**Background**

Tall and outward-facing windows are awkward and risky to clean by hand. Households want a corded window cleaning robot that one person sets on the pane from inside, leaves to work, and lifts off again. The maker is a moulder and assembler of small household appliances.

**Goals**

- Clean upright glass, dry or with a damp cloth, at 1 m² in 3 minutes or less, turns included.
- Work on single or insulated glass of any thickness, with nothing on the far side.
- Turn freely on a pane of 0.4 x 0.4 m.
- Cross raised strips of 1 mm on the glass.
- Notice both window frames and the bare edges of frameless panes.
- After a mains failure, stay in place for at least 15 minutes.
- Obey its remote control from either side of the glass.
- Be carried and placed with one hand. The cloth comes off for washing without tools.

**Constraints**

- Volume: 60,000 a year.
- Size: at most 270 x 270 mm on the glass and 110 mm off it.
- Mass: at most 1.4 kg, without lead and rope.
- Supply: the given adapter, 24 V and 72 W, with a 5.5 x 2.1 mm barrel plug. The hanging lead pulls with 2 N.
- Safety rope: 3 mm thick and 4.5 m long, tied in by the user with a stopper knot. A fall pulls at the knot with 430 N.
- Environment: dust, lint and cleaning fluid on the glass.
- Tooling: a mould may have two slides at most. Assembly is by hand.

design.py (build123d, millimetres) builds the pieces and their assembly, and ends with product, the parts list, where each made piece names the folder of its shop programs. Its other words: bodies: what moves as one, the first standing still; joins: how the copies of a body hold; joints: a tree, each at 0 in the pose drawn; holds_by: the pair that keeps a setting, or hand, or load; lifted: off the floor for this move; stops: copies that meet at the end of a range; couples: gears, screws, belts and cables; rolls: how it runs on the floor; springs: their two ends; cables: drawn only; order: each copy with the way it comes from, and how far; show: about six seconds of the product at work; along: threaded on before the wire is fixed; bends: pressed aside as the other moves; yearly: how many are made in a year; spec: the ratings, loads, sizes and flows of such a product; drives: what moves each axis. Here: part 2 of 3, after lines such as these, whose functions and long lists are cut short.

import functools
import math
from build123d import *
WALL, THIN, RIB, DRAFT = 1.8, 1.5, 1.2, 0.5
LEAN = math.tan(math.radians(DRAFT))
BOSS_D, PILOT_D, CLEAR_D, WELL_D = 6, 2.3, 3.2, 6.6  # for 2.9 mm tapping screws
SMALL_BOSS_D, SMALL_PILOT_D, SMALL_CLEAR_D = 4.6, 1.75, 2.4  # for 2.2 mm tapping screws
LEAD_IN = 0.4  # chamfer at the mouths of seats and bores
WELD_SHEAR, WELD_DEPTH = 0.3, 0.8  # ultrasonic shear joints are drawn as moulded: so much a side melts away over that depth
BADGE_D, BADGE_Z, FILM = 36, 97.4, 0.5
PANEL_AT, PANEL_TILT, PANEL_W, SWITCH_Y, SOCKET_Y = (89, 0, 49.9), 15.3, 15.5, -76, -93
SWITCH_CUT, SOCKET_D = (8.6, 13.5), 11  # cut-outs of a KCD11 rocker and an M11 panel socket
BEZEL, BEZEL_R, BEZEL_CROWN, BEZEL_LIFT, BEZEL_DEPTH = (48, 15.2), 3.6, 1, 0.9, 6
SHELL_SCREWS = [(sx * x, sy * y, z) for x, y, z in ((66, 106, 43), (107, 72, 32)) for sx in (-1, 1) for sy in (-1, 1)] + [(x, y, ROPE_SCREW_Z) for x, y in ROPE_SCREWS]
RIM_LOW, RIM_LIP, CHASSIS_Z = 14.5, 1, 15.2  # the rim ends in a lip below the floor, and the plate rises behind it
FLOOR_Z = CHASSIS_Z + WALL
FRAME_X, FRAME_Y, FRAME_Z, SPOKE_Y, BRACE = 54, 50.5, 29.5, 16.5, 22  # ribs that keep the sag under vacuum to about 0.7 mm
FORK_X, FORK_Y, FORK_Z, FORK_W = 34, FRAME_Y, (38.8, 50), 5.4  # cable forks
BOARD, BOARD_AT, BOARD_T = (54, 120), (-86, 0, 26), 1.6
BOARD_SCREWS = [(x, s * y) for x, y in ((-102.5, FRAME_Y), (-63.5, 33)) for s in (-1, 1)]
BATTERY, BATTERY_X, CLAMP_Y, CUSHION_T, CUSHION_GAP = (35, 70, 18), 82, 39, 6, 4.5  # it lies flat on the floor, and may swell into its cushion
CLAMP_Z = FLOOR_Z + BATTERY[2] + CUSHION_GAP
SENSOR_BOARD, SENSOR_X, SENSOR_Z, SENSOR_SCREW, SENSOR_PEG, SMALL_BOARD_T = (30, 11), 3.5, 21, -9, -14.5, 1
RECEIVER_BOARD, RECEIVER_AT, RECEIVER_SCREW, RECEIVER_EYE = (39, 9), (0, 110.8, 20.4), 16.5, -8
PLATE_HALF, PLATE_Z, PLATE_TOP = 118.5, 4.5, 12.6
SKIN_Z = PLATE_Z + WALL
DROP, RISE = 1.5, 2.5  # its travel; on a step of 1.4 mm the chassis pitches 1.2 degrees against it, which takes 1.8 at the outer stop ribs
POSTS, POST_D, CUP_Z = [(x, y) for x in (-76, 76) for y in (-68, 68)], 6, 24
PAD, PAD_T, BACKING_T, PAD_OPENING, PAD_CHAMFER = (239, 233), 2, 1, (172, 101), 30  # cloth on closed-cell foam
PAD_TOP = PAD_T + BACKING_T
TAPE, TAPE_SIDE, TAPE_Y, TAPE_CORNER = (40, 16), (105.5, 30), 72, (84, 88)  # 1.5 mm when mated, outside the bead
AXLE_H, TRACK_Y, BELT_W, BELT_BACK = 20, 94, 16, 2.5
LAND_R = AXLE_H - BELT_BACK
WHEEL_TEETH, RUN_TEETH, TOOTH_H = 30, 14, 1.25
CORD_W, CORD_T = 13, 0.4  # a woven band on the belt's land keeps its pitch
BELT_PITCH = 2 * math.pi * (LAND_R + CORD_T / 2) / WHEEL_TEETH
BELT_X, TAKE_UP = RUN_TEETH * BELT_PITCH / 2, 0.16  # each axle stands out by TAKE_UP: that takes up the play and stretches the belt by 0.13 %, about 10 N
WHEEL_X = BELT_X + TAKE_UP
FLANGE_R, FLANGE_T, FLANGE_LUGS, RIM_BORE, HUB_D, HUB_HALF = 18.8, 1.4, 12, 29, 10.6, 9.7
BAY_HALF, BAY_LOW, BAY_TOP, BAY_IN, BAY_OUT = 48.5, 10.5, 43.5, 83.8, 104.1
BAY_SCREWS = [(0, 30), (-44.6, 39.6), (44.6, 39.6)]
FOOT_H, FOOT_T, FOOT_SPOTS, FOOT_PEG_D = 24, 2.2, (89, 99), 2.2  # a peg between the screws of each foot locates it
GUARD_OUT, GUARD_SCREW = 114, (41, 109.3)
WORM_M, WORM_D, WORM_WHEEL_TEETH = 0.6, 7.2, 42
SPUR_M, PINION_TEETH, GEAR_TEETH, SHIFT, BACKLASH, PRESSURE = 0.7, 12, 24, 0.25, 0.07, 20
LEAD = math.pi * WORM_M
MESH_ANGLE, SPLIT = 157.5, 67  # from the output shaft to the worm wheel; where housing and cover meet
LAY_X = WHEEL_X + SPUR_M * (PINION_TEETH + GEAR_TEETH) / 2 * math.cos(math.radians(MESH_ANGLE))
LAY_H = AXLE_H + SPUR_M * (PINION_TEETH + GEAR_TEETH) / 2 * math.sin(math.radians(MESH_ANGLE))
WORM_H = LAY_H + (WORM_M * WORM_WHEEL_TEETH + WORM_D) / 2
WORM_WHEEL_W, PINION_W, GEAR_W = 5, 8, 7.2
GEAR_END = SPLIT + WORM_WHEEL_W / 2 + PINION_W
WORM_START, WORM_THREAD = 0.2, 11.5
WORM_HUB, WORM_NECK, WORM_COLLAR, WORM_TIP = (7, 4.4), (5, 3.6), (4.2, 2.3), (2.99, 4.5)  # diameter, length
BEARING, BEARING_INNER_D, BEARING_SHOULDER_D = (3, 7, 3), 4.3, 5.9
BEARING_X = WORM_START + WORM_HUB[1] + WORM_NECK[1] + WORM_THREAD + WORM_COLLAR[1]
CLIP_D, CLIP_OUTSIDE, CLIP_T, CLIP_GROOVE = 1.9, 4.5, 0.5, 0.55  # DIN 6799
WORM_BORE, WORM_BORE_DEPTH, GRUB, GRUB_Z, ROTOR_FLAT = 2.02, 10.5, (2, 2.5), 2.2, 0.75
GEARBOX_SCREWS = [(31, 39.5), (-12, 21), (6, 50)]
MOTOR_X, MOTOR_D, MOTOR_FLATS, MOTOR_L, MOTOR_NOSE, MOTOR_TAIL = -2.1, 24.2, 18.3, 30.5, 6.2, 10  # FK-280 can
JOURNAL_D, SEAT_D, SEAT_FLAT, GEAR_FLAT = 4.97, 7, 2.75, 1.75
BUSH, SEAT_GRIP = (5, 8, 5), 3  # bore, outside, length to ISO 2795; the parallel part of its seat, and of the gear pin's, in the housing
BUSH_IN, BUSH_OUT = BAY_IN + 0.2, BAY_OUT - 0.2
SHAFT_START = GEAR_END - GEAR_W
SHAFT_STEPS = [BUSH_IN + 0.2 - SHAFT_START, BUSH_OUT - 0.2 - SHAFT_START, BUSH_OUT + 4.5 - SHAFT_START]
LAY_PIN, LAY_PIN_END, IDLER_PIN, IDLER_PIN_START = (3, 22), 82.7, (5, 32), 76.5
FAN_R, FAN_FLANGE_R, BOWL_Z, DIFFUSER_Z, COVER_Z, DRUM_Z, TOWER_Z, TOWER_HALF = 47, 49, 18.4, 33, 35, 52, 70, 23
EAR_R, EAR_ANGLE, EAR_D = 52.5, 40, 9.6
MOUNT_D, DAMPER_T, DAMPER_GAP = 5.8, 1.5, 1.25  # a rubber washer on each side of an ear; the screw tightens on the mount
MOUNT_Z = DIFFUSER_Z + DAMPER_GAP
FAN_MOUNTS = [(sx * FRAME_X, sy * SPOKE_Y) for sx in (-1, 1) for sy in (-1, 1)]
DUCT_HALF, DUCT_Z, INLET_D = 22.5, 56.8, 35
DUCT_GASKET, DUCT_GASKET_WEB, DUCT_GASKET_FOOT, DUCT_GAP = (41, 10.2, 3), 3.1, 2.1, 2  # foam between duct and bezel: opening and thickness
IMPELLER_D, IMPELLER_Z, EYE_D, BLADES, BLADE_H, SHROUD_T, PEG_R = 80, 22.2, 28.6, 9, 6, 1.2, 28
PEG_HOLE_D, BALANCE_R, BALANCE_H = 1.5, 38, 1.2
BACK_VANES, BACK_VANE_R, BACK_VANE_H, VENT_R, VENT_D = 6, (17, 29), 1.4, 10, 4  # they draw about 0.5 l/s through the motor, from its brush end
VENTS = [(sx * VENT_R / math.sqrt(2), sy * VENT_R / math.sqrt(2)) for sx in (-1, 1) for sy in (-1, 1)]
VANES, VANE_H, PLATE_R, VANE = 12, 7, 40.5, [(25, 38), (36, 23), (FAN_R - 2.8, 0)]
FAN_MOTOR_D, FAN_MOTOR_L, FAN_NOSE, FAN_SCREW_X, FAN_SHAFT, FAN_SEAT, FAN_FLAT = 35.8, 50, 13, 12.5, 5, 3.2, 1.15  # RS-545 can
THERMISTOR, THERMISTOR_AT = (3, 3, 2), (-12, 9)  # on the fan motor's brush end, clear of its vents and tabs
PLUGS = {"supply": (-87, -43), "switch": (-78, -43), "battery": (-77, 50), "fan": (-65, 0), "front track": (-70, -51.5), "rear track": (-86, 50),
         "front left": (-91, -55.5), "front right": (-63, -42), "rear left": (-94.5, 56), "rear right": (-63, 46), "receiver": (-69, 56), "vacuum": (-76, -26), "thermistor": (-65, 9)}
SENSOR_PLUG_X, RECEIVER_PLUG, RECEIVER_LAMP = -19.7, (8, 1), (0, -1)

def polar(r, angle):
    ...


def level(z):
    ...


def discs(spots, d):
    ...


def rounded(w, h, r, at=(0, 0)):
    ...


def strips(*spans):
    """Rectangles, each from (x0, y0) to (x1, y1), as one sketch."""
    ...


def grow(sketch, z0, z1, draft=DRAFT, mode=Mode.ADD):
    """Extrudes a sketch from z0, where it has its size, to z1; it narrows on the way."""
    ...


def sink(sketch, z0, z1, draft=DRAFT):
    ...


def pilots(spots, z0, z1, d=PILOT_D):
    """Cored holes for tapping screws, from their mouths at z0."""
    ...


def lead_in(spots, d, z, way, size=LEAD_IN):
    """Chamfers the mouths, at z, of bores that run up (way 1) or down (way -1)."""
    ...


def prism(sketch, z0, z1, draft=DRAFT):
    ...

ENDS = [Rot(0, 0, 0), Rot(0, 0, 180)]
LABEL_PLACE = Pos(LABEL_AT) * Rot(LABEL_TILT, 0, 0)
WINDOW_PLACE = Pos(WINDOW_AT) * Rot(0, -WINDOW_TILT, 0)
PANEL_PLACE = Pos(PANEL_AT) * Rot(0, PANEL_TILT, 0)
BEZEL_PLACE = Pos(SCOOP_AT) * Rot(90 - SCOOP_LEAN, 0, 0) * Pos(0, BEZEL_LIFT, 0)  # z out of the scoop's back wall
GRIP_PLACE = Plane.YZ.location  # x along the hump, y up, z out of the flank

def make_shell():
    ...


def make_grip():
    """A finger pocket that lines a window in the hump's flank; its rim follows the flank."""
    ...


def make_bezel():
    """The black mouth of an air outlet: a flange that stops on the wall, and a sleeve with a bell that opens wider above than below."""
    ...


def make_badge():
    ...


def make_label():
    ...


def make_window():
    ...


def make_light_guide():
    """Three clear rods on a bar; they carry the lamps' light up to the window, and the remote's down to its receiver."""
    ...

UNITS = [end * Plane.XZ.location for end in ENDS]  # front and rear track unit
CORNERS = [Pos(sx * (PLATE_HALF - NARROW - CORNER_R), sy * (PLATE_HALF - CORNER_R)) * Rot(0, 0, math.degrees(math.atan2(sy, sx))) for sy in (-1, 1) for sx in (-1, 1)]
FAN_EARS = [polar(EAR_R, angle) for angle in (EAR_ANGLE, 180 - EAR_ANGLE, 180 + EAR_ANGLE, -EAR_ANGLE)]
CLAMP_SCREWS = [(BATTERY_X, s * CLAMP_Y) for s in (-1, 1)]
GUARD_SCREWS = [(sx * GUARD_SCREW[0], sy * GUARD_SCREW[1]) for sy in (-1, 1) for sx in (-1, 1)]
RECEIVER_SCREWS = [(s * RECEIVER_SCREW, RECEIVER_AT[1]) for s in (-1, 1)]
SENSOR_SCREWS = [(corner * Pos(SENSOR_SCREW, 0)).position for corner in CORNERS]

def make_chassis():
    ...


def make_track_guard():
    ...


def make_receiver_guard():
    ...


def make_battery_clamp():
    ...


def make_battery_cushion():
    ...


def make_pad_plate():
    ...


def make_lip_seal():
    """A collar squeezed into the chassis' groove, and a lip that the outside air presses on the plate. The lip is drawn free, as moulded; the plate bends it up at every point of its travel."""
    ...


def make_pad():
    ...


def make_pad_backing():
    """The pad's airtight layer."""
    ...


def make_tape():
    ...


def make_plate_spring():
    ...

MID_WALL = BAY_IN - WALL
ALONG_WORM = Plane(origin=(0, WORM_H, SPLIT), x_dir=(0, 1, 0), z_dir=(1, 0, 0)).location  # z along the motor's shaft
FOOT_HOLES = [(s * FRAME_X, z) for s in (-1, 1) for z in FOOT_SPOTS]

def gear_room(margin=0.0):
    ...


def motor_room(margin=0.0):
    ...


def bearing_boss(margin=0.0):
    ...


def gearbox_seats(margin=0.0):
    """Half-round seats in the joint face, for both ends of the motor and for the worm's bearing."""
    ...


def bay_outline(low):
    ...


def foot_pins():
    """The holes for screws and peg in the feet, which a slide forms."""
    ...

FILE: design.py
def make_track_housing():
    """A middle wall with the belt's bay on its outer side, and the gear and motor rooms on its inner side."""
    axles, lay = [(WHEEL_X, AXLE_H), (-WHEEL_X, AXLE_H)], [(LAY_X, LAY_H)]
    feet = [(s * (BAY_HALF - 1), FOOT_H, s * (FRAME_X + 4.2), FOOT_H + FOOT_T) for s in (-1, 1)]
    with BuildPart() as housing:
        with BuildSketch(level(MID_WALL)):
            add([bay_outline(BAY_LOW), gear_room(THIN), motor_room(THIN), discs(GEARBOX_SCREWS, BOSS_D + 0.6), bearing_boss()])
            for s in (-1, 1):
                Polygon(*[(s * (BAY_HALF - 1), FOOT_H), (s * (FRAME_X + 4.2), FOOT_H), (s * (FRAME_X + 4.2), FOOT_H + FOOT_T), (s * (BAY_HALF - 1), FOOT_H + 13)][::s], align=None)
        extrude(amount=WALL)
        # Belt bay
        grow(bay_outline(BAY_LOW), BAY_IN, BAY_OUT)
        grow(strips(*feet), BAY_IN, BAY_OUT)
        with BuildSketch(mode=Mode.PRIVATE) as bay:
            add(strips((-BAY_HALF + THIN, 0, BAY_HALF - THIN, BAY_TOP - THIN)))
            with Locations(*[(x + math.copysign(3, x), y + 3) for x, y in BAY_SCREWS[1:]]):
                RectangleRounded(BOSS_D + 6, BOSS_D + 6, BOSS_D / 2, mode=Mode.SUBTRACT)
        sink(bay.sketch, BAY_OUT, BAY_IN)
        grow(discs(BAY_SCREWS[:1], BOSS_D - 0.4), BAY_OUT, BAY_IN, -0.7)
        pilots(BAY_SCREWS[:1], BAY_OUT, BAY_IN + 2)
        pilots(BAY_SCREWS[1:], BAY_OUT, BAY_OUT - 9)
        sink(discs(BAY_SCREWS[1:], 4), MID_WALL, BAY_OUT - 10.5, 1)
        add(foot_pins(), mode=Mode.SUBTRACT)
        # Gear and motor rooms
        for outline in (gear_room(THIN), motor_room(THIN)):
            grow(outline, MID_WALL, SPLIT)
        grow(discs(GEARBOX_SCREWS, BOSS_D + 0.2), MID_WALL, SPLIT)
        grow(bearing_boss(), MID_WALL, SPLIT)
        sink(rounded(2.4, 3.6, 0.8, (BEARING_X + BEARING[2] / 2, WORM_H - 1.2)), BAY_IN, SPLIT + BEARING[1] / 2 + THIN)
        for outline in (gear_room(), motor_room()):
            sink(outline, SPLIT, MID_WALL)
        pilots(GEARBOX_SCREWS, SPLIT, SPLIT + 8.5)
        sink(discs(GEARBOX_SCREWS, 3.2), BAY_IN, SPLIT + 10, 1)
        grow(strips(*[(MOTOR_X - x - RIB / 2, WORM_H - MOTOR_D / 2 - 0.6, MOTOR_X - x + RIB / 2, WORM_H + MOTOR_D / 2 + 0.6) for x in (7, MOTOR_L - 7)]), MID_WALL, SPLIT + MOTOR_FLATS / 2)
        add(gearbox_seats(), mode=Mode.SUBTRACT)
        # Seats of the bush and the two pins; where they grip they have no draft, so that the bush stretches its boss by 0.25 % at most
        grow(discs(axles[:1], BUSH[1] + 3), MID_WALL, GEAR_END + 0.3)
        sink(discs(axles[:1], BUSH[1] - 0.02), BUSH_IN - BUSH[2], BUSH_IN - BUSH[2] + SEAT_GRIP, 0)
        sink(discs(axles[:1], BUSH[1] - 0.02), BUSH_IN - BUSH[2] + SEAT_GRIP, BAY_IN, -0.7)
        lead_in(axles[:1], BUSH[1], BAY_IN, -1)
        sink(discs(axles[:1], BUSH[0] + 0.6), BAY_IN, GEAR_END, 0)
        grow(discs(axles[1:], IDLER_PIN[0] + 3.6), MID_WALL, IDLER_PIN_START - 1.3)
        grow(discs(axles[1:], IDLER_PIN[0] + 3.6), BAY_IN, BUSH_IN, 0)
        sink(discs(axles[1:], IDLER_PIN[0] - 0.04), IDLER_PIN_START, IDLER_PIN_START + 4, 0)
        sink(discs(axles[1:], IDLER_PIN[0] - 0.04), IDLER_PIN_START + 4, BUSH_IN, -0.7)
        lead_in(axles[1:], IDLER_PIN[0], BUSH_IN, -1)
        grow(discs(lay, LAY_PIN[0] + 3.4), MID_WALL, GEAR_END + 0.2)
        sink(discs(lay, LAY_PIN[0] - 0.03), LAY_PIN_END, LAY_PIN_END - SEAT_GRIP, 0)
        sink(discs(lay, LAY_PIN[0] - 0.03), LAY_PIN_END - SEAT_GRIP, GEAR_END, -DRAFT)
        lead_in(lay, LAY_PIN[0] - 0.03, GEAR_END + 0.2, 1)
    return housing.part


def make_gear_cover():
    gear_floor, motor_floor, lay = SPLIT - 4.8, SPLIT - MOTOR_FLATS / 2, [(LAY_X, LAY_H)]
    with BuildPart() as cover:
        with BuildSketch(level(SPLIT)):
            add(discs(GEARBOX_SCREWS, BOSS_D + 0.4))
            for (x, y), (dx, dy) in zip(GEARBOX_SCREWS, ((-5, -7), (0, 7), (0, -3))):
                SlotCenterPoint((x + dx / 2, y + dy / 2), (x, y), BOSS_D + 0.4)
        extrude(amount=-2)
        grow(gear_room(THIN - 0.1), SPLIT, gear_floor - THIN)
        grow(motor_room(THIN - 0.1), SPLIT, motor_floor - THIN)
        grow(bearing_boss(-0.1), SPLIT, gear_floor - 0.2)
        sink(gear_room(), SPLIT, gear_floor)
        sink(motor_room(), SPLIT, motor_floor)
        sink(discs(GEARBOX_SCREWS, CLEAR_D), SPLIT, SPLIT - 2, 0)
        sink(discs(GEARBOX_SCREWS, BOSS_D), SPLIT - 2, motor_floor - THIN, -DRAFT)
        add(gearbox_seats(), mode=Mode.SUBTRACT)
        grow(discs(lay, LAY_PIN[0] + 3.4), gear_floor, SPLIT - WORM_WHEEL_W / 2 - 0.2, 0)
        grow(discs(lay, LAY_PIN[0] + 3.4), gear_floor - THIN, LAY_PIN_END - LAY_PIN[1] - 1.4, 0)
        sink(discs(lay, LAY_PIN[0] + 0.14), SPLIT, LAY_PIN_END - LAY_PIN[1] - 0.2, 0)
        lead_in(lay, LAY_PIN[0] + 0.14, SPLIT - WORM_WHEEL_W / 2 - 0.2, -1)
    return cover.part


def make_track_lid():
    drive, idler, end = [(WHEEL_X, AXLE_H)], [(-WHEEL_X, AXLE_H)], BUSH_OUT + BUSH[2]
    with BuildPart() as lid:
        grow(bay_outline(RIM_LOW), BAY_OUT, BAY_OUT + THIN, 0)
        grow(strips((-38, BAY_TOP - THIN - 1.35, 38, BAY_TOP - THIN - 0.15)), BAY_OUT, BAY_OUT - 1.2, 0)
        # A tapered tongue inside each end wall of the bay locates the lid along the track
        grow(strips(*[(s * (BAY_HALF - THIN - 1.6), 30, s * (BAY_HALF - THIN - 0.02), 35.5) for s in (-1, 1)]), BAY_OUT, BAY_OUT - 2, 8)
        grow(discs(drive, BUSH[1] + 2.8), BAY_OUT + THIN, end + 1.2, 1)
        sink(discs(drive, BUSH[1] - 0.02), BAY_OUT, end, 0)
        lead_in(drive, BUSH[1] - 0.02, BAY_OUT, 1)
        grow(discs(idler, IDLER_PIN[0] + 3.6), BAY_OUT + THIN, end + 1.2)
        grow(discs(idler, IDLER_PIN[0] + 3.6), BAY_OUT, BUSH_OUT, 0)
        sink(discs(idler, IDLER_PIN[0] + 0.22), BUSH_OUT, end, 0.6)
        lead_in(idler, IDLER_PIN[0] + 0.22, BUSH_OUT, 1)
        sink(discs(BAY_SCREWS, CLEAR_D), BAY_OUT, BAY_OUT + THIN, 0)
    return lid.part


def belt_tooth(base, tip, height):
    """A tooth that points from the belt's land toward a wheel's middle, on the wheel's x axis."""
    with BuildSketch() as sketch:
        Polygon((LAND_R + 0.6, -base / 2), (LAND_R + 0.6, base / 2), (LAND_R - 0.4, base / 2), (LAND_R - height, tip / 2), (LAND_R - height, -tip / 2), (LAND_R - 0.4, -base / 2), align=None)
    return sketch.sketch


def make_belt_cord():
    with BuildPart() as cord:
        with BuildSketch():
            SlotCenterToCenter(2 * BELT_X, 2 * (LAND_R + CORD_T))
            SlotCenterToCenter(2 * BELT_X, 2 * LAND_R, mode=Mode.SUBTRACT)
        extrude(amount=CORD_W / 2, both=True)
    return cord.part


def make_track_belt():
    tooth, step = belt_tooth(1.8, 1.1, TOOTH_H), 360 / WHEEL_TEETH
    places = [Pos(BELT_X, 0) * Rot(0, 0, step * k - 90) for k in range(WHEEL_TEETH // 2)] + [Pos(BELT_X - BELT_PITCH * k, 0) * Rot(0, 0, 90) for k in range(RUN_TEETH)]
    with BuildPart() as belt:
        with BuildSketch():
            SlotCenterToCenter(2 * BELT_X, 2 * AXLE_H)
            SlotCenterToCenter(2 * BELT_X, 2 * LAND_R, mode=Mode.SUBTRACT)
            add([end * place * tooth for end in ENDS for place in places])
        extrude(amount=BELT_W / 2, both=True)
        add(make_belt_cord(), mode=Mode.SUBTRACT)
    return belt.part


def flatted(d, flat, both=False):
    """A round with a flat, or two opposite ones, at that distance from its middle."""
    with BuildSketch() as sketch:
        Circle(d / 2)
        add(strips((-d, -flat if both else -d, d, flat)), mode=Mode.INTERSECT)
    return sketch.sketch


def make_wheel(bore):
    """A toothed rim and a hub on the outer flange, tied by six ribs."""
    half = BELT_W / 2 + 0.2
    with BuildPart() as wheel:
        grow(discs([(0, 0)], 2 * FLANGE_R), half, half + FLANGE_T, 0)
        with BuildSketch(mode=Mode.PRIVATE) as teeth:
            Circle(LAND_R + half * LEAN)  # with its draft, it has the belt's radius in the middle
            add([Rot(0, 0, 360 * k / WHEEL_TEETH - 90) * belt_tooth(2.1, 1.3, TOOTH_H + 0.15) for k in range(WHEEL_TEETH)], mode=Mode.SUBTRACT)
        grow(teeth.sketch, half, -half)
        sink(discs([(0, 0)], RIM_BORE), -half, half, 0.7)
        grow(discs([(0, 0)], HUB_D), half, -HUB_HALF, 0.7)
        grow(discs([(0, 0)], HUB_D), half + FLANGE_T, HUB_HALF, 0)
        for k in range(6):
            grow(Rot(0, 0, 60 * k + 6) * strips((HUB_D / 2 - 1, -RIB / 2, RIM_BORE / 2 + 0.3, RIB / 2)), half, -half + 4, 0.7)
        sink(bore, -1.4, 1.4, 0)
        for s in (-1, 1):
            sink(bore, s * 1.4, s * HUB_HALF, -0.6)
        sink(bore, LEAD_IN - HUB_HALF, -HUB_HALF, -45)
    return wheel.part


def make_drive_wheel():
    return make_wheel(flatted(SEAT_D + 0.1, SEAT_FLAT + 0.05))


def make_idler():
    return make_wheel(discs([(0, 0)], IDLER_PIN[0] + 0.2))


def make_wheel_flange():
    """Its spigot leads it into the wheel's rim, and the lugs at the spigot's foot are welded in as a shear joint; they are narrow, as no nest backs the rim under the belt."""
    with BuildPart() as flange:
        with BuildSketch(Plane.XZ):
            r = RIM_BORE / 2 - 0.15
            Polygon((r - 1.4, -FLANGE_T), (FLANGE_R, -FLANGE_T), (FLANGE_R, 0), (r, 0), (r - 0.03, 2.4), (r - 0.4, 2.8), (r - 1.4, 2.8), align=None)
        revolve()
        for k in range(FLANGE_LUGS):
            grow(Rot(0, 0, 360 * k / FLANGE_LUGS) * strips((r - 0.5, -RIB / 2, RIM_BORE / 2 + WELD_SHEAR, RIB / 2)), 0, WELD_DEPTH, 0)
    return flange.part


def gear_outline(module, teeth, shift=0.0, turn=0.0):
    """Involute teeth; the first one points along turn."""
    pitch_r, alpha = module * teeth / 2, math.radians(PRESSURE)
    base_r, tip_r, root_r = pitch_r * math.cos(alpha), pitch_r + module * (1 + shift), pitch_r - module * (1.25 - shift)
    involute = lambda r: math.tan(a := math.acos(min(base_r / r, 1))) - a
    half = lambda r: math.degrees((module * (math.pi / 2 + 2 * shift * math.tan(alpha)) - BACKLASH) / (2 * pitch_r) + involute(pitch_r) - involute(r))
    start = max(base_r, root_r)
    radii = (start, (start + tip_r) / 2, tip_r)
    with BuildSketch() as sketch:
        with BuildLine():
            for k in range(teeth):
                middle, step = turn + 360 * k / teeth, 360 / teeth
                for s in (-1, 1):
                    ThreePointArc(*[polar(r, middle + s * half(r)) for r in radii])
                    if root_r < start:
                        Line(polar(root_r, middle + s * half(start)), polar(start, middle + s * half(start)))
                Line(polar(tip_r, middle - half(tip_r)), polar(tip_r, middle + half(tip_r)))
                Line(polar(root_r, middle + half(start)), polar(root_r, middle + step - half(start)))
        make_face()
    return sketch.sketch


def make_worm_wheel():
    """The worm's wheel and the pinion in one; straight teeth, so that it leaves the mould."""
    half = WORM_WHEEL_W / 2
    with BuildPart() as wheel:
        grow(gear_outline(WORM_M, WORM_WHEEL_TEETH, turn=90 + 180 / WORM_WHEEL_TEETH), -half, half, 0)
        sink(discs([(0, 0)], 20), -half, half - 2, 1)
        grow(discs([(0, 0)], 7), -half, half - 2, -1)
        grow(gear_outline(SPUR_M, PINION_TEETH, SHIFT, MESH_ANGLE - 180), half, half + PINION_W, 0)
        sink(discs([(0, 0)], LAY_PIN[0] + 0.2), -half, half + PINION_W, 0)
        lead_in([(0, 0)], LAY_PIN[0] + 0.2, half + PINION_W, -1)
    return wheel.part


def make_output_gear():
    with BuildPart() as gear:
        grow(gear_outline(SPUR_M, GEAR_TEETH, -SHIFT), 0, GEAR_W, 0)
        sink(discs([(0, 0)], 11.4), 0, GEAR_W - 2.4, 1)
        grow(discs([(0, 0)], 8), 0, GEAR_W - 2.4, -1)
        bore = flatted(JOURNAL_D - 0.05, GEAR_FLAT - 0.015, both=True)
        sink(bore, 0, GEAR_W, 0)
        sink(bore, GEAR_W - 0.3, GEAR_W, -45)
    return gear.part


def make_output_shaft():
    seat_start, seat_end, length = SHAFT_STEPS
    r, seat = JOURNAL_D / 2, SEAT_D / 2
    with BuildPart() as shaft:
        with BuildSketch(Plane.XZ):
            Polygon((0, 0), (r - 0.4, 0), (r, 0.4), (r, seat_start), (seat - 0.3, seat_start), (seat, seat_start + 0.3), (seat, seat_end - 0.3), (seat - 0.3, seat_end), (r, seat_end),
                    (r, length - 0.4), (r - 0.4, length), (0, length), align=None)
        revolve()
        sink(strips(*[(-5, s * GEAR_FLAT, 5, s * 5) for s in (-1, 1)]), 0, GEAR_W, 0)
        sink(strips((-5, SEAT_FLAT, 5, 5)), seat_start, seat_end, 0)
    return shaft.part


WORM_TIP_R, WORM_ROOT_R = WORM_D / 2 + WORM_M, WORM_D / 2 - 1.25 * WORM_M
WORM_ROOT_W = LEAD / 2 - 2.5 * WORM_M * math.tan(math.radians(PRESSURE)) + 0.1
WORM_GROOVE_Z = LAY_X - WORM_START  # where the groove crosses the worm's x axis


def make_worm():
    """Single start, right hand; its lead angle of 4.8 degrees locks the track when the motor is off."""
    hub_r, neck_r, tip_r, start = WORM_HUB[0] / 2, WORM_NECK[0] / 2, WORM_TIP[0] / 2, WORM_HUB[1] + WORM_NECK[1]
    end = start + WORM_THREAD
    collar_r, seat = WORM_COLLAR[0] / 2, end + WORM_COLLAR[1]
    length, mouth = seat + WORM_TIP[1], WORM_ROOT_W / 2 + (WORM_TIP_R + 0.2 - WORM_ROOT_R) * math.tan(math.radians(PRESSURE))
    with BuildPart() as groove:
        with BuildLine() as path:
            Helix(LEAD, LEAD, WORM_D / 2)
        with BuildSketch(Plane.XZ):
            Polygon((WORM_ROOT_R, -WORM_ROOT_W / 2), (WORM_TIP_R + 0.2, -mouth), (WORM_TIP_R + 0.2, mouth), (WORM_ROOT_R, WORM_ROOT_W / 2), align=None)
        sweep(path=path.line, is_frenet=True)
    with BuildPart() as worm:
        with BuildSketch(Plane.XZ):
            cone = WORM_BORE_DEPTH + 1.5
            Polygon((WORM_BORE / 2 + 0.25, 0), (hub_r, 0), (hub_r, WORM_HUB[1]), (neck_r, WORM_HUB[1]), (neck_r, start), (WORM_TIP_R, start), (WORM_TIP_R, end), (collar_r, end), (collar_r, seat),
                    (tip_r, seat), (tip_r, length - 0.3), (tip_r - 0.3, length), (0, length), (0, cone), (0.9, cone - 0.55), (0.9, WORM_BORE_DEPTH), (WORM_BORE / 2, WORM_BORE_DEPTH), (WORM_BORE / 2, 0.25), align=None)
        revolve(axis=Axis.Z)
        add(Pos(0, 0, seat + BEARING[2]) * ring(CLIP_D, CLIP_OUTSIDE, CLIP_GROOVE), mode=Mode.SUBTRACT)
        add(Solid.make_cylinder(GRUB[0] / 2, hub_r + 1, Plane((0, 0, GRUB_Z), z_dir=(1, 0, 0))), mode=Mode.SUBTRACT)
        for k in range(-4, 4):
            add(Pos(0, 0, WORM_GROOVE_Z + k * LEAD) * groove.part, mode=Mode.SUBTRACT)
    return worm.part


# ---------------------------------------------------------------- Fan unit
def flange_outline(mounts=False):
    with BuildSketch() as sketch:
        Circle(FAN_FLANGE_R)
        for x, y in FAN_EARS + (FAN_MOUNTS if mounts else []):
            SlotCenterPoint((0.9 * x, 0.9 * y), (x, y), EAR_D)
        Circle(FAN_R - 2, mode=Mode.SUBTRACT)
    return sketch.sketch


def make_fan_bowl():
    floor, centre = BOWL_Z + THIN, [(0, 0)]
    with BuildPart() as bowl:
        grow(flange_outline(mounts=True), DIFFUSER_Z - THIN, DIFFUSER_Z, 0)
        grow(discs(centre, 2 * FAN_R), DIFFUSER_Z - THIN, BOWL_Z)
        sink(discs(centre, 2 * (FAN_R - THIN)), DIFFUSER_Z, floor)
        lead_in(centre, 2 * (FAN_R - THIN), DIFFUSER_Z, -1)
        grow(discs(centre, INLET_D), BOWL_Z, CHASSIS_Z + 0.5)
        sink(discs(centre, INLET_D - 2 * THIN), floor, CHASSIS_Z + 0.5)
        grow(discs(FAN_EARS, BOSS_D), DIFFUSER_Z - THIN, DIFFUSER_Z - 8.5)
        pilots(FAN_EARS, DIFFUSER_Z, DIFFUSER_Z - 7.2)
        sink(discs(FAN_MOUNTS, MOUNT_D + 0.8), DIFFUSER_Z - THIN, DIFFUSER_Z, 0)
    return bowl.part


def curved_blade(points, thickness):
    """A blade of even thickness along an arc through three points, each a radius and an angle."""
    with BuildSketch() as sketch:
        SlotArc(Edge.make_three_point_arc(*[polar(*point) for point in points]), thickness)
    return sketch.sketch


def make_diffuser():
    """Carries the motor; its vanes take the swirl out of the air that rises past the impeller, and its vents let the motor's cooling air out."""
    centre, vane = [(0, 0)], curved_blade(VANE, RIB)
    with BuildPart() as diffuser:
        with BuildSketch(level(DIFFUSER_Z)):
            add(flange_outline())
            Circle(FAN_R - 1)
        extrude(amount=COVER_Z - DIFFUSER_Z)
        grow(discs(centre, 2 * (FAN_R - THIN - 0.45)), DIFFUSER_Z - 1.5, COVER_Z + 1.5, 0)
        for z0, z1 in ((DIFFUSER_Z, DIFFUSER_Z - 1.5), (DIFFUSER_Z, COVER_Z + 1.5)):
            sink(discs(centre, 2 * (FAN_R - 3.2)), z0, z1, -1)
        with BuildSketch(level(DIFFUSER_Z)):
            Circle(PLATE_R - 1.5)
            for k in range(VANES):
                add(Rot(0, 0, 360 * k / VANES) * curved_blade(VANE, RIB + 0.6))
        extrude(amount=COVER_Z - DIFFUSER_Z)
        for k in range(VANES):
            grow(Rot(0, 0, 360 * k / VANES) * vane, COVER_Z, COVER_Z + VANE_H, 1)
        grow(discs(centre, FAN_MOTOR_D + 3.4), COVER_Z, COVER_Z + 5)
        sink(discs(centre, FAN_MOTOR_D + 0.5), COVER_Z + 5, COVER_Z)
        lead_in(centre, FAN_MOTOR_D + 0.5, COVER_Z + 5, -1)
        sink(discs(centre, FAN_NOSE + 0.1), DIFFUSER_Z, COVER_Z, 0)
        lead_in(centre, FAN_NOSE + 0.1, COVER_Z, -1)
        sink(discs(VENTS, VENT_D), DIFFUSER_Z, COVER_Z, 0)
        sink(discs([*FAN_EARS, (FAN_SCREW_X, 0), (-FAN_SCREW_X, 0)], CLEAR_D), DIFFUSER_Z, COVER_Z, 0)
    return diffuser.part


def drum(wall=0.0):
    """The cover's drum, with the tower that rises along Y between the grips."""
    with BuildPart() as body:
        grow(discs([(0, 0)], 2 * (FAN_R - wall)), COVER_Z, TOWER_Z - wall, 1)
        for s in (-1, 1):
            sink(strips((s * (TOWER_HALF - wall), -60, s * 60, 60)), DRUM_Z - wall, TOWER_Z + 1, -DRAFT)
    return body.part


def duct_bore(reach=100):
    """The front duct's passage, from inside the tower outward."""
    return Plane.XZ.location * prism(rounded(2 * (DUCT_HALF - 2), TOWER_Z - DUCT_Z - 3.6, 2, (0, (DUCT_Z + TOWER_Z) / 2 + 0.1)), 36, reach, -DRAFT)


def fan_cover_outside():
    with BuildPart() as duct:
        grow(strips((-DUCT_HALF, -85, DUCT_HALF, -30)), DUCT_Z - 1, TOWER_Z)
        split(bisect_by=Plane(Pos(0, -FAN_R, DUCT_Z - 0.3) * Rot(-DRAFT, 0, 0)))
        split(bisect_by=Plane(BEZEL_PLACE * Pos(0, 0, -BEZEL_DEPTH - DUCT_GAP)), keep=Keep.BOTTOM)
    with BuildPart() as body:
        add(drum())
        grow(flange_outline(), COVER_Z, COVER_Z + THIN, 0)
        add([end * duct.part for end in ENDS])
    return body.part


def make_fan_cover():
    with BuildPart() as cover:
        add(fan_cover_outside())
        add(drum(THIN), mode=Mode.SUBTRACT)
        add([end * duct_bore() for end in ENDS], mode=Mode.SUBTRACT)
        lead_in([(0, 0)], 2 * (FAN_R - THIN), COVER_Z, 1)
        sink(discs([(0, 0)], FAN_MOTOR_D + 1.4), TOWER_Z - THIN, TOWER_Z, 0)
        sink(discs(FAN_EARS, CLEAR_D), COVER_Z, COVER_Z + THIN, 0)
    return cover.part


BLADE = [(EYE_D / 2 + 0.8, 0), (PEG_R, -38), (IMPELLER_D / 2 - 0.7, -62)]  # swept back, for a turn anticlockwise from above, as the vanes take it
PEGS = [polar(PEG_R, BLADE[1][1] + 360 * k / BLADES) for k in range(BLADES)]


def make_impeller():
    """A peg on each blade centres the shroud and is welded into it as a shear joint; the melt fills the rest of its hole. The back carries the cooling vanes and the ring that is trimmed for balance."""
    back = BLADE_H + THIN
    with BuildPart() as impeller:
        grow(discs([(0, 0)], IMPELLER_D), BLADE_H, back, 0)
        grow(discs([(0, 0)], 2 * BALANCE_R) - discs([(0, 0)], 2 * (BALANCE_R - 1)), back, back + BALANCE_H, 0)
        for k in range(BACK_VANES):
            grow(Rot(0, 0, 360 * k / BACK_VANES) * strips((BACK_VANE_R[0], -0.5, BACK_VANE_R[1], 0.5)), back, back + BACK_VANE_H, 0)
        for k in range(BLADES):
            grow(Rot(0, 0, 360 * k / BLADES) * curved_blade(BLADE, RIB), BLADE_H, 0)
        grow(discs(PEGS, 2.8), BLADE_H, 0)
        grow(discs(PEGS, PEG_HOLE_D + 2 * WELD_SHEAR), 0, -WELD_DEPTH, 0)
        grow(discs([(0, 0)], 8.4), BLADE_H, -1, 8)
        grow(discs([(0, 0)], 9.6), back, back + BACK_VANE_H, 0)
        sink(flatted(FAN_SEAT - 0.03, FAN_FLAT), -1, back + BACK_VANE_H, 0)
    return impeller.part


def make_impeller_shroud():
    with BuildPart() as shroud:
        with BuildSketch(Plane.XZ):
            r = EYE_D / 2
            Polygon((r, 0), (r + 0.05, -4.7), (r + 1.15, -4.7), (r + 1.2, -SHROUD_T), (IMPELLER_D / 2, -SHROUD_T), (IMPELLER_D / 2, 0), align=None)
        revolve()
        sink(discs(PEGS, PEG_HOLE_D), 0, -SHROUD_T, 0)
        lead_in(PEGS, PEG_HOLE_D, 0, -1, WELD_SHEAR + 0.2)
    return shroud.part


def ring(bore, outside, height):
    with BuildPart() as part:
        with BuildSketch():
            Circle(outside / 2)
            Circle(bore / 2, mode=Mode.SUBTRACT)
        extrude(amount=height)
    return part.part


INLET_GASKET, MOTOR_RING, DAMPER = (INLET_D + 0.6, 46, 2), (FAN_MOTOR_D - 1.8, 41, 4), (MOUNT_D + 0.2, 9.4, DAMPER_T)  # bore, outside, thickness


def make_inlet_gasket():
    return ring(*INLET_GASKET)


def make_duct_gasket():
    with BuildPart() as gasket:
        with BuildSketch():
            with Locations((0, DUCT_GASKET_FOOT + DUCT_GASKET[1] / 2)):
                RectangleRounded(DUCT_GASKET[0] + 2 * DUCT_GASKET_WEB, DUCT_GASKET[1] + 2 * DUCT_GASKET_WEB, 2 + DUCT_GASKET_WEB)
                RectangleRounded(*DUCT_GASKET[:2], 2, mode=Mode.SUBTRACT)
        extrude(amount=DUCT_GASKET[2])
    return gasket.part


def make_motor_ring():
    return ring(*MOTOR_RING)


def make_fan_damper():
    return ring(*DAMPER)


# ---------------------------------------------------------------- Circuit boards
MAIN_HOLES = [(x - BOARD_AT[0], y) for x, y in BOARD_SCREWS]
SENSOR_MIDDLE = SENSOR_X + 3.5 - SENSOR_BOARD[0] / 2


def make_main_board():
    with BuildPart() as board:
        with BuildSketch():
            RectangleRounded(*BOARD, 2)
            add(discs(MAIN_HOLES, CLEAR_D), mode=Mode.SUBTRACT)
        extrude(amount=BOARD_T)
    return board.part


def make_edge_sensor_board():
    with BuildPart() as board:
        with BuildSketch():
            add(rounded(*SENSOR_BOARD, 2, (SENSOR_MIDDLE, 0)))
            add([discs([(SENSOR_SCREW, 0)], SMALL_CLEAR_D), discs([(SENSOR_PEG, 0)], 1.8)], mode=Mode.SUBTRACT)
        extrude(amount=SMALL_BOARD_T)
    return board.part


def make_receiver_board():
    with BuildPart() as board:
        with BuildSketch():
            RectangleRounded(*RECEIVER_BOARD, 1)
            add(discs([(s * RECEIVER_SCREW, 0) for s in (-1, 1)], SMALL_CLEAR_D), mode=Mode.SUBTRACT)
        extrude(amount=SMALL_BOARD_T)
    return board.part


# ---------------------------------------------------------------- Bought parts
def turned(*profile):
    """A round part from its half section: radius, height."""
    with BuildPart() as part:
        with BuildSketch(Plane.XZ):
            Polygon(*profile, align=None)
        revolve()
    return part.part

def make_screw(d, length, head_d, head_h, pointed=True, washer=0.0):
    tip = [(0.1 * d, -length), (d / 2, 0.8 * d - length)] if pointed else [(0.38 * d, -length), (d / 2, 0.12 * d - length)]
    collar = [(washer / 2, 0), (washer / 2, 0.7), (head_d / 2, 0.7)] if washer else [(head_d / 2, 0)]
    with BuildPart() as screw:
        add(turned((0, -length), *tip, (d / 2, 0), *collar, (head_d / 2, 0.57 * head_h), (0.43 * head_d, 0.83 * head_h), (0.32 * head_d, head_h), (0, head_h)))
        sink(strips((-0.5 * d, -0.12 * d, 0.5 * d, 0.12 * d), (-0.12 * d, -0.5 * d, 0.12 * d, 0.5 * d)), head_h, 0.4 * head_h, 0)
    return screw.part


def make_pin(d, length):
    end = d / 10
    return turned((0, 0), (d / 2 - end, 0), (d / 2, end), (d / 2, length - end), (d / 2 - end, length), (0, length))


def make_grub_screw():
    r, length = GRUB[0] / 2, GRUB[1]
    with BuildPart() as screw:
        add(turned((0, -length), (r - 0.35, -length), (r, 0.35 - length), (r, 0), (0, 0)))
        with BuildSketch():
            RegularPolygon(0.45, 6, major_radius=False)
        extrude(amount=-1.2, mode=Mode.SUBTRACT)
    return screw.part


def make_lock_nut():
    with BuildPart() as nut:
        with BuildSketch():
            RegularPolygon(2.75, 6, major_radius=False)
        extrude(amount=2.8)
        grow(discs([(0, 0)], 5.3), 2.8, 4, 0)
        sink(discs([(0, 0)], 3), 0, 4, 0)
    return nut.part


def make_bush(bore, outside, length):
    r, outer = bore / 2 + 0.01, outside / 2
    return turned((r, 0), (outer - 0.3, 0), (outer, 0.3), (outer, length - 0.3), (outer - 0.3, length), (r, length))


def make_bearing_inner():
    return ring(BEARING[0], BEARING_INNER_D, BEARING[2])


def make_bearing_outer():
    r, outer, width = BEARING_INNER_D / 2 + 0.15, BEARING[1] / 2, BEARING[2]
    return turned((r, 0), (outer - 0.15, 0), (outer, 0.15), (outer, width - 0.15), (outer - 0.15, width), (r, width))


def make_e_clip():
    with BuildPart() as clip:
        with BuildSketch():
            Circle(CLIP_OUTSIDE / 2)
            Circle(CLIP_D / 2, mode=Mode.SUBTRACT)
            add(strips((0, -0.42 * CLIP_D, CLIP_OUTSIDE, 0.42 * CLIP_D)), mode=Mode.SUBTRACT)
        extrude(amount=CLIP_T)
    return clip.part


ENCODER_Z, ENCODER_PLUG = -MOTOR_L - 3, (9, 0, -MOTOR_L - 10)


def make_track_motor():
    """The can with its magnets, end cap and Hall encoder board."""
    with BuildPart() as motor:
        with BuildSketch():
            Circle(MOTOR_D / 2)
            Rectangle(MOTOR_D + 1, MOTOR_FLATS, mode=Mode.INTERSECT)
        extrude(amount=-MOTOR_L)
        grow(discs([(0, 0)], MOTOR_NOSE), 0, 1.6, 0)
        grow(discs([(0, 0)], MOTOR_TAIL), -MOTOR_L, ENCODER_Z, 0)
        grow(rounded(23, 16, 2, (0.5, 0)), ENCODER_Z, ENCODER_Z - 1.2, 0)
        grow(strips((7, -6.5, 11, 6.5)), ENCODER_Z - 1.2, ENCODER_PLUG[2], 0)
        grow(strips((-8.6, -2, -7, 2), (-2, 6.4, 2, 7.8)), ENCODER_Z - 1.2, ENCODER_Z - 4.6, 0)
        sink(discs([(0, 0)], 16.4), -1, -MOTOR_L + 2, 0)
        sink(discs([(0, 0)], 2.06), 2, ENCODER_Z - 2, 0)
    return motor.part


def make_track_rotor():
    """Shaft, armature, commutator and the encoder's magnet."""
    tail = ENCODER_Z - 1.8
    with BuildPart() as rotor:
        add(turned((0, 12), (0.8, 12), (1, 11.8), (1, -1.1), (2.5, -1.1), (2.5, -3), (7.8, -3), (7.8, -21), (2.6, -21), (2.6, -MOTOR_L + 2.1), (1, -MOTOR_L + 2.1), (1, tail),
                   (5.8, tail), (5.8, tail - 3), (0, tail - 3)))
        sink(strips((ROTOR_FLAT, -2, 2, 2)), 2.8, 12, 0)
    return rotor.part


FAN_THREAD = (IMPELLER_Z + 0.5 - COVER_Z, IMPELLER_Z - 6 - COVER_Z)  # M3, on the shaft's end
FAN_SHOULDER = IMPELLER_Z + BLADE_H + THIN + BACK_VANE_H - COVER_Z  # the nut clamps the impeller against it
FAN_TABS = [(-13, s * 4, FAN_MOTOR_L + 3) for s in (-1, 1)]


def make_fan_motor():
    """The can with its flux ring, a ball bearing in the boss at each end, vents in both ends, and two tabs."""
    r, nose, length, bore = FAN_MOTOR_D / 2, FAN_NOSE / 2, FAN_MOTOR_L, FAN_SHAFT / 2 + 0.035
    with BuildPart() as motor:
        add(turned((bore, -3.6), (nose, -3.6), (nose, 0), (r - 0.6, 0), (r, 0.6), (r, 8), (r + 1.2, 8), (r + 1.2, 29), (r, 29), (r, length), (nose, length), (nose, length + 3.6),
                   (bore, length + 3.6), (bore, length - 2), (12.8, length - 2), (12.8, 5.5), (5, 5.5), (5, 1), (bore, 1)))
        sink(discs(VENTS, VENT_D), 0, length, 0)
        sink(discs([(s * FAN_SCREW_X, 0) for s in (-1, 1)], 3), 0, 5, 0)
        grow(strips(*[(x - 1.4, y - 0.25, x + 1.4, y + 0.25) for x, y, _ in FAN_TABS]), length, length + 4.5, 0)
    return motor.part


def make_fan_rotor():
    r, tip, length = FAN_SHAFT / 2, FAN_THREAD[1], FAN_MOTOR_L
    with BuildPart() as rotor:
        add(turned((0, tip), (1.2, tip), (1.5, tip + 0.3), (1.5, FAN_THREAD[0]), (FAN_SEAT / 2, FAN_THREAD[0] + 0.3), (FAN_SEAT / 2, FAN_SHOULDER), (r, FAN_SHOULDER),
                   (r, 1.1), (3.5, 1.1), (3.5, 7), (11.6, 7), (11.6, 36), (4.5, 36), (4.5, length - 2.1), (r, length - 2.1), (r, length + 4), (0, length + 4)))
        sink(strips((-2, FAN_FLAT, 2, 2)), tip, FAN_SHOULDER, 0)
    return rotor.part


def make_thermistor():
    with BuildPart() as thermistor:
        Box(*THERMISTOR, align=(Align.CENTER, Align.CENTER, Align.MIN))
    return thermistor.part


def make_battery():
    with BuildPart() as battery:
        Box(*BATTERY, align=(Align.CENTER, Align.CENTER, Align.MIN))
        fillet(battery.edges().filter_by(Axis.Y), 2.5)
    return battery.part


ROCKER_PIVOT, ROCKER_THROW, LUG_Z = 0.4, 20, -14


def make_switch():
    w, length = SWITCH_CUT[0] - 0.2, SWITCH_CUT[1] - 0.2
    with BuildPart() as switch:
        grow(rounded(10.6, 15.2, 0.8), 0, 1.6, 12)
        grow(rounded(w, length, 0.4), 0, -10.5, 0)
        with BuildSketch(Plane.YZ):  # snap wings
            for s in (-1, 1):
                Polygon(*[(s * (length / 2 - 0.1), -7), (s * (length / 2 + 0.55), -WALL - 0.3), (s * (length / 2 + 0.55), -WALL), (s * (length / 2 - 0.1), -WALL)][::s], align=None)
        extrude(amount=2, both=True)
        grow(strips(*[(-1.8, y - 0.25, 1.8, y + 0.25) for y in (-1.6, 1.6)]), -10.5, LUG_Z - 1.5, 0)
        sink(strips((-3.45, -5.7, 3.45, 5.7)), 1.6, -3.5, 0)
        add(Solid.make_cylinder(0.85, 8, Plane((-4, 0, ROCKER_PIVOT), z_dir=(1, 0, 0))), mode=Mode.SUBTRACT)
    return switch.part


def make_rocker():
    with BuildPart() as rocker:
        with BuildSketch(Plane.YZ):
            with BuildLine():
                ThreePointArc((-4.8, 2.4), (0, 2), (4.8, 2.4))
                Polyline((4.8, 2.4), (5.2, -1.2), (-5.2, -1.2), (-4.8, 2.4))
            make_face()
        extrude(amount=3.3, both=True)
        Cylinder(0.8, 7.8, rotation=(0, 90, 0))
    return rocker.part


def make_socket():
    """Panel socket for a 5.5 x 2.1 mm barrel plug."""
    r = SOCKET_D / 2
    with BuildPart() as socket:
        add(turned((0, -12), (r - 0.8, -12), (r - 0.8, -8), (r, -8), (r, 0), (6.9, 0), (6.9, 1), (6.5, 1.4), (3.1, 1.4), (2.85, 1.1), (2.85, -8.5), (1, -8.5), (1, -0.8), (0.6, -0.3), (0, -0.3)))
        grow(strips(*[(-1.2, y - 0.2, 1.2, y + 0.2) for y in (-1.6, 1.6)]), -12, LUG_Z - 2, 0)
    return socket.part


def make_socket_nut():
    with BuildPart() as nut:
        with BuildSketch():
            RegularPolygon(6.5, 6, major_radius=False)
            Circle(SOCKET_D / 2, mode=Mode.SUBTRACT)
        extrude(amount=-2)
    return nut.part


# ---------------------------------------------------------------- Places
FLIP = Rot(180, 0, 0)
DRIVE_AT, IDLER_AT = Pos(WHEEL_X, AXLE_H, TRACK_Y), Pos(-WHEEL_X, AXLE_H, TRACK_Y)
MOTOR_AT = ALONG_WORM * Pos(0, 0, MOTOR_X)
SWITCH_PLACE, SOCKET_PLACE = PANEL_PLACE * Pos(0, SWITCH_Y), PANEL_PLACE * Pos(0, SOCKET_Y)
TAPES = [Pos(0, s * TAPE_Y) for s in (-1, 1)] + [Pos(sx * x, sy * y) * Rot(0, 0, -sx * sy * turn) for (x, y), turn in ((TAPE_SIDE, 90), (TAPE_CORNER, 45)) for sx in (-1, 1) for sy in (-1, 1)]
GUARD_Y = (BAY_OUT + 0.1 + GUARD_OUT) / 2

if __name__ == "__main__":
    grip, bezel, tape, spring, damper, sensor_board = make_grip(), make_bezel(), make_tape(), make_plate_spring(), make_fan_damper(), make_edge_sensor_board()
    housing, gear_cover, lid, belt = make_track_housing(), make_gear_cover(), make_track_lid(), make_track_belt()
    drive_wheel, idler, flange = make_drive_wheel(), make_idler(), make_wheel_flange()
    worm, worm_wheel, output_gear, shaft = make_worm(), make_worm_wheel(), make_output_gear(), make_output_shaft()
    motor, rotor, bush, lay_pin, idler_pin = make_track_motor(), make_track_rotor(), make_bush(*BUSH), make_pin(*LAY_PIN), make_pin(*IDLER_PIN)
    bearing_inner, bearing_outer, clip, duct_gasket = make_bearing_inner(), make_bearing_outer(), make_e_clip(), make_duct_gasket()
    screw, small_screw = make_screw(2.9, 9.5, 5.5, 2.4), make_screw(2.2, 6.5, 4.2, 1.8)
    post_screw, motor_screw = make_screw(2.9, 8, 5.5, 2.4, washer=9), make_screw(3, 6, 5.6, 2.4, pointed=False)
    assembly = Compound(children=[
        make_chassis(),  # Chassis-1
        make_shell(),  # Shell-1
        *[end * GRIP_PLACE * grip for end in ENDS],  # Grip
        *[end * BEZEL_PLACE * bezel for end in ENDS],  # Bezel
        Pos(0, 0, BADGE_Z) * make_badge(),  # Badge-1
        LABEL_PLACE * make_label(),  # Label-1
        WINDOW_PLACE * make_window(),  # Window-1
        make_light_guide(),  # Light guide-1
        SWITCH_PLACE * make_switch(),  # Switch-1
        SWITCH_PLACE * Pos(0, 0, ROCKER_PIVOT) * Rot(ROCKER_THROW / 2, 0, 0) * make_rocker(),  # Rocker-1
        SOCKET_PLACE * make_socket(),  # DC socket-1
        SOCKET_PLACE * Pos(0, 0, -WALL) * make_socket_nut(),  # Socket nut-1
        *[Pos(x, y, z - 2) * FLIP * screw for x, y, z in SHELL_SCREWS],  # Shell screw
        make_pad_plate(),  # Pad plate-1
        make_lip_seal(),  # Lip seal-1
        *[Pos(x, y, SKIN_Z) * spring for x, y in POSTS],  # Plate spring
        *[Pos(x, y, CUP_Z + DROP) * post_screw for x, y in POSTS],  # Post screw
        *[Pos(0, 0, (PAD_TOP + PLATE_Z) / 2) * place * tape for place in TAPES],  # Hook tape
        *[Pos(0, 0, PAD_TOP) * place * tape for place in TAPES],  # Loop tape
        Pos(0, 0, PAD_T) * make_pad_backing(),  # Pad backing-1
        make_pad(),  # Pad-1
        *[unit * housing for unit in UNITS],  # Track housing
        *[unit * gear_cover for unit in UNITS],  # Gear cover
        *[unit * lid for unit in UNITS],  # Track lid
        *[unit * Pos(0, AXLE_H, TRACK_Y) * belt for unit in UNITS],  # Track belt
        *[unit * Pos(0, AXLE_H, TRACK_Y) * make_belt_cord() for unit in UNITS],  # Belt cord
        *[unit * DRIVE_AT * drive_wheel for unit in UNITS],  # Drive wheel
        *[unit * IDLER_AT * idler for unit in UNITS],  # Idler
        *[unit * wheel * Pos(0, 0, -BELT_W / 2 - 0.2) * flange for unit in UNITS for wheel in (DRIVE_AT, IDLER_AT)],  # Wheel flange
        *[unit * Pos(WHEEL_X, AXLE_H, SHAFT_START) * shaft for unit in UNITS],  # Output shaft
        *[unit * Pos(WHEEL_X, AXLE_H, SHAFT_START) * output_gear for unit in UNITS],  # Output gear
        *[unit * Pos(LAY_X, LAY_H, SPLIT) * worm_wheel for unit in UNITS],  # Worm wheel
        *[unit * ALONG_WORM * Pos(0, 0, WORM_START) * worm for unit in UNITS],  # Worm
        *[unit * ALONG_WORM * Pos(ROTOR_FLAT + GRUB[1], 0, WORM_START + GRUB_Z) * Rot(0, 90, 0) * make_grub_screw() for unit in UNITS],  # Worm screw
        *[unit * MOTOR_AT * motor for unit in UNITS],  # Track motor
        *[unit * MOTOR_AT * rotor for unit in UNITS],  # Track rotor
        *[unit * Pos(WHEEL_X, AXLE_H, BUSH_IN - BUSH[2]) * bush for unit in UNITS],  # Inner bush
        *[unit * Pos(WHEEL_X, AXLE_H, BUSH_OUT) * bush for unit in UNITS],  # Outer bush
        *[unit * ALONG_WORM * Pos(0, 0, BEARING_X) * bearing_inner for unit in UNITS],  # Worm bearing inner
        *[unit * ALONG_WORM * Pos(0, 0, BEARING_X) * bearing_outer for unit in UNITS],  # Worm bearing outer
        *[unit * ALONG_WORM * Pos(0, 0, BEARING_X + BEARING[2] + CLIP_GROOVE - CLIP_T) * Rot(0, 0, 180) * clip for unit in UNITS],  # Worm clip
        *[unit * Pos(LAY_X, LAY_H, LAY_PIN_END - LAY_PIN[1]) * lay_pin for unit in UNITS],  # Gear pin
        *[unit * Pos(-WHEEL_X, AXLE_H, IDLER_PIN_START) * idler_pin for unit in UNITS],  # Idler pin
        *[unit * Pos(x, y, SPLIT - 2) * FLIP * screw for unit in UNITS for x, y in GEARBOX_SCREWS],  # Gearbox screw
        *[unit * Pos(x, y, BAY_OUT + THIN) * screw for unit in UNITS for x, y in BAY_SCREWS],  # Lid screw
        *[unit * Pos(x, FOOT_H + FOOT_T - (z - BAY_IN) * LEAN, z) * Rot(-90, 0, 0) * screw for unit in UNITS for x, z in FOOT_HOLES],  # Foot screw
        Pos(0, -GUARD_Y, BAY_LOW) * ENDS[1] * make_track_guard(),  # Track guard-1
        Pos(0, GUARD_Y, BAY_LOW) * make_receiver_guard(),  # Receiver guard-1
        *[Pos(x, y, RIM_LOW - 1.4) * FLIP * screw for x, y in GUARD_SCREWS],  # Guard screw
        Pos(0, 0, (FLOOR_Z + BOWL_Z - INLET_GASKET[2]) / 2) * make_inlet_gasket(),  # Inlet gasket-1
        *[Pos(x, y, z - (DAMPER_T + DAMPER_GAP) / 2) * damper for z in (DIFFUSER_Z - THIN, MOUNT_Z) for x, y in FAN_MOUNTS],  # Fan damper
        make_fan_bowl(),  # Fan bowl-1
        make_diffuser(),  # Diffuser-1
        make_fan_cover(),  # Fan cover-1
        *[end * BEZEL_PLACE * Pos(0, 0, -BEZEL_DEPTH - DUCT_GAP) * duct_gasket for end in ENDS],  # Duct gasket
        Pos(0, 0, TOWER_Z - THIN - MOTOR_RING[2]) * make_motor_ring(),  # Motor ring-1
        Pos(0, 0, COVER_Z) * make_fan_motor(),  # Fan motor-1
        Pos(0, 0, COVER_Z) * make_fan_rotor(),  # Fan rotor-1
        Pos(*THERMISTOR_AT, COVER_Z + FAN_MOTOR_L) * make_thermistor(),  # Thermistor-1
        Pos(0, 0, IMPELLER_Z) * make_impeller(),  # Impeller-1
        Pos(0, 0, IMPELLER_Z) * make_impeller_shroud(),  # Impeller shroud-1
        Pos(0, 0, IMPELLER_Z - 1) * FLIP * make_lock_nut(),  # Impeller nut-1
        *[Pos(s * FAN_SCREW_X, 0, DIFFUSER_Z) * FLIP * motor_screw for s in (-1, 1)],  # Motor screw
        *[Pos(x, y, COVER_Z + THIN) * screw for x, y in FAN_EARS],  # Fan screw
        *[Pos(x, y, MOUNT_Z) * post_screw for x, y in FAN_MOUNTS],  # Mount screw
        Pos(BOARD_AT) * make_main_board(),  # Main board-1
        *[Pos(x, y, BOARD_AT[2] + BOARD_T) * screw for x, y in BOARD_SCREWS],  # Board screw
        *[corner * Pos(0, 0, SENSOR_Z + SMALL_BOARD_T) * FLIP * sensor_board for corner in CORNERS],  # Edge sensor board
        *[Pos(spot.X, spot.Y, SENSOR_Z + SMALL_BOARD_T) * small_screw for spot in SENSOR_SCREWS],  # Sensor screw
        Pos(RECEIVER_AT) * Pos(0, 0, SMALL_BOARD_T) * FLIP * make_receiver_board(),  # Receiver board-1
        *[Pos(x, y, RECEIVER_AT[2] + SMALL_BOARD_T) * small_screw for x, y in RECEIVER_SCREWS],  # Receiver screw
        Pos(BATTERY_X, 0, FLOOR_Z) * make_battery(),  # Battery-1
        Pos(BATTERY_X, 0, CLAMP_Z - CUSHION_T) * make_battery_cushion(),  # Battery cushion-1
        Pos(BATTERY_X, 0, CLAMP_Z) * make_battery_clamp(),  # Battery clamp-1
        *[Pos(x, y, CLAMP_Z + WALL) * screw for x, y in CLAMP_SCREWS],  # Clamp screw
    ])


# ---------------------------------------------------------------- Product
UP, DOWN, ACROSS = [0, 0, 1], [0, 0, -1], [0, 1, 0]
SIDES = [("front", 1, -1), ("rear", 2, 1)]  # name, number of its copies, sign of its y


def made(name, material, finish, **more):
    return {name: {"folder": name.lower().replace(" ", "_"), "material": material, "finish": finish, **more}}


def copies(name, first, last):
    return [f"{name}-{k}" for k in range(first, last + 1)]


def put(names, way, travel):
    return {"put": [names] if isinstance(names, str) else names, "from": list(way), "travel": travel}


def place(location, *point):
    return list((location * Pos(*point)).position)


def facing(location):
    return list(location.z_axis.direction)


def cable(d, finish, *corners):
    """A lead along straight runs, with bends of three diameters' radius or more."""
    points, radius = [Vector(corner) for corner in corners], 3.1 * d
    ways = [(b - a).normalized() for a, b in zip(points, points[1:])]
    through = [(points[0], ways[0])]
    for corner, before, after in zip(points[1:], ways, ways[1:]):
        cut = radius * math.tan(math.radians(before.get_angle(after)) / 2)
        through += [(corner - before * cut, before), (corner + after * cut, after)]
    through.append((points[-1], ways[-1]))
    return {"d": d, "finish": finish, "through": [["chassis", [round(v, 2) for v in point], [round(v, 3) for v in way]] for point, way in through]}


def harness(cores, pitch, *corners):
    """Cores, each a diameter and a colour, that run side by side."""
    points = [Vector(corner) for corner in corners]
    runs = [Vector(b.X - a.X, b.Y - a.Y) for a, b in zip(points, points[1:])]
    ways = [(run if run.length else runs[k - 1 if k else 1]).normalized() for k, run in enumerate(runs)]
    sides = [(a + b).cross(Vector(0, 0, 1)) / (1 + a.dot(b)) for a, b in zip(ways[:1] + ways, ways + ways[-1:])]
    return [cable(d, f"{colour} rubber", *[point + side * pitch * (k - (len(cores) - 1) / 2) for point, side in zip(points, sides)]) for k, (d, colour) in enumerate(cores)]


def into(plug, z):
    """The last two corners of a lead that comes in at height z and drops into its socket."""
    return (*PLUGS[plug], z), (*PLUGS[plug], BOARD_AT[2] + BOARD_T + 4)


def service_loop(z):
    inner, outer = LOOP_X
    return (outer, -FORK_Y, z), (outer, LOOP_Y, z), (inner, LOOP_Y, z), (inner, -FORK_Y, z)


def sensor_lead(k):
    """From an edge sensor's socket inward along the diagonal."""
    return [place(CORNERS[k], x, 0, SENSOR_Z - 1.6) for x in (SENSOR_PLUG_X - 2, SENSOR_PLUG_X - 9)]


def track_steps(side, n, sign):
    out, inward, along = [0, sign, 0], [0, -sign, 0], [-sign, 0, 0]
    return [
        {"group": f"{side} motor", "steps": [{"put": [f"Track motor-{n}", f"Track rotor-{n}"]}, put(f"Worm-{n}", along, 20), put(f"Worm screw-{n}", UP, 15),
                                             put([f"Worm bearing inner-{n}", f"Worm bearing outer-{n}"], along, 10), put(f"Worm clip-{n}", UP, 10)]},
        {"group": f"{side} corded belt", "steps": [{"put": [f"Belt cord-{n}"]}, {"put": [f"Track belt-{n}"], "in_place": "poured"}]},
        {"group": f"{side} belt", "steps": [{"put": [f"Drive wheel-{n}", f"Idler-{n}"]}, put(f"@{side} corded belt", inward, 25), put(copies("Wheel flange", 2 * n - 1, 2 * n), inward, 10)]},
        {"group": f"{side} lid", "steps": [{"put": [f"Track lid-{n}"]}, put(f"Outer bush-{n}", inward, 10)]},
        {"group": f"{side} track", "steps": [
            {"put": [f"Track housing-{n}"]}, put([f"Inner bush-{n}", f"Idler pin-{n}"], out, 30), put(f"Gear pin-{n}", inward, 25), put(f"Output shaft-{n}", out, 40),
            put(f"Output gear-{n}", inward, 20), put(f"Worm wheel-{n}", inward, 25), put(f"@{side} motor", inward, 30), put(f"Gear cover-{n}", inward, 20),
            put(copies("Gearbox screw", 3 * n - 2, 3 * n), inward, 20), put(f"@{side} belt", out, 30), put(f"@{side} lid", out, 15), put(copies("Lid screw", 3 * n - 2, 3 * n), out, 15)]}]


def track_joints(side, n, sign):
    unit = UNITS[n - 1]
    hinge = lambda name, at, axis: {"name": f"{side} {name}", "type": "hinge", "on": "chassis", "moves": f"{side} {name}", "at": place(unit, *at), "axis": axis}
    return [hinge("track", (WHEEL_X, AXLE_H, TRACK_Y), ACROSS), hinge("idler", (-WHEEL_X, AXLE_H, TRACK_Y), ACROSS),
            hinge("worm wheel", (LAY_X, LAY_H, SPLIT), ACROSS), hinge("rotor", (LAY_X, WORM_H, SPLIT), [-sign, 0, 0])]


TRACK_MOTOR = "DC motor FK-280 24 V 4 W 5400 rpm with Hall encoder and D shaft"
FAN_MOTOR = "DC motor RS-545 14.4 V 55 W 18000 rpm, vented, with ball bearings, shaft with shoulder, flat and M3 end"
SWITCH, TAPE_NAME = "rocker switch KCD11 3 A", "low-profile hook-and-loop tape 16 mm, moulded hook and knitted loop, 1.5 mm mated"
RECEIVER_SOCKET = (RECEIVER_PLUG[0], RECEIVER_AT[1] + RECEIVER_PLUG[1])
LOW, MIDDLE, HIGH = 40.2, 42.6, 45  # the leads' heights in the forks
LOOP_X, LOOP_Y = (95, 109), 20  # the shell's leads lie in a loop beside the battery clamp: 150 mm to spare, so that they are plugged in with the shell laid aside
POWER, SWITCHED, PACK = [(1.6, "black"), (1.6, "red")], [(1.6, "red")] * 2, [(1.6, "red"), (1.1, "yellow"), (1.6, "black")]
DRIVE, SIGNAL = [(1.2, "red"), (2, "grey"), (1.2, "black")], [(0.8, "white")]

product = {
    "name": "Window cleaning robot HOBOT-268",
    "yearly": 60000,
    "pieces": {
        **made("Shell", "ABS", "white plastic"), **made("Grip", "ABS", "#7c7c7e plastic"), **made("Bezel", "ABS", "black plastic"),
        **made("Badge", "PC", "#77777a plastic"), **made("Label", "PC", "#69696b plastic"), **made("Window", "PC", "#747478 plastic"), **made("Light guide", "PC", "clear"),
        **made("Chassis", "PC-ABS", "#303032 plastic"), **made("Track guard", "PC-ABS", "black plastic"),
        **made("Receiver guard", "PC", "black plastic"),  # dyed to pass infrared
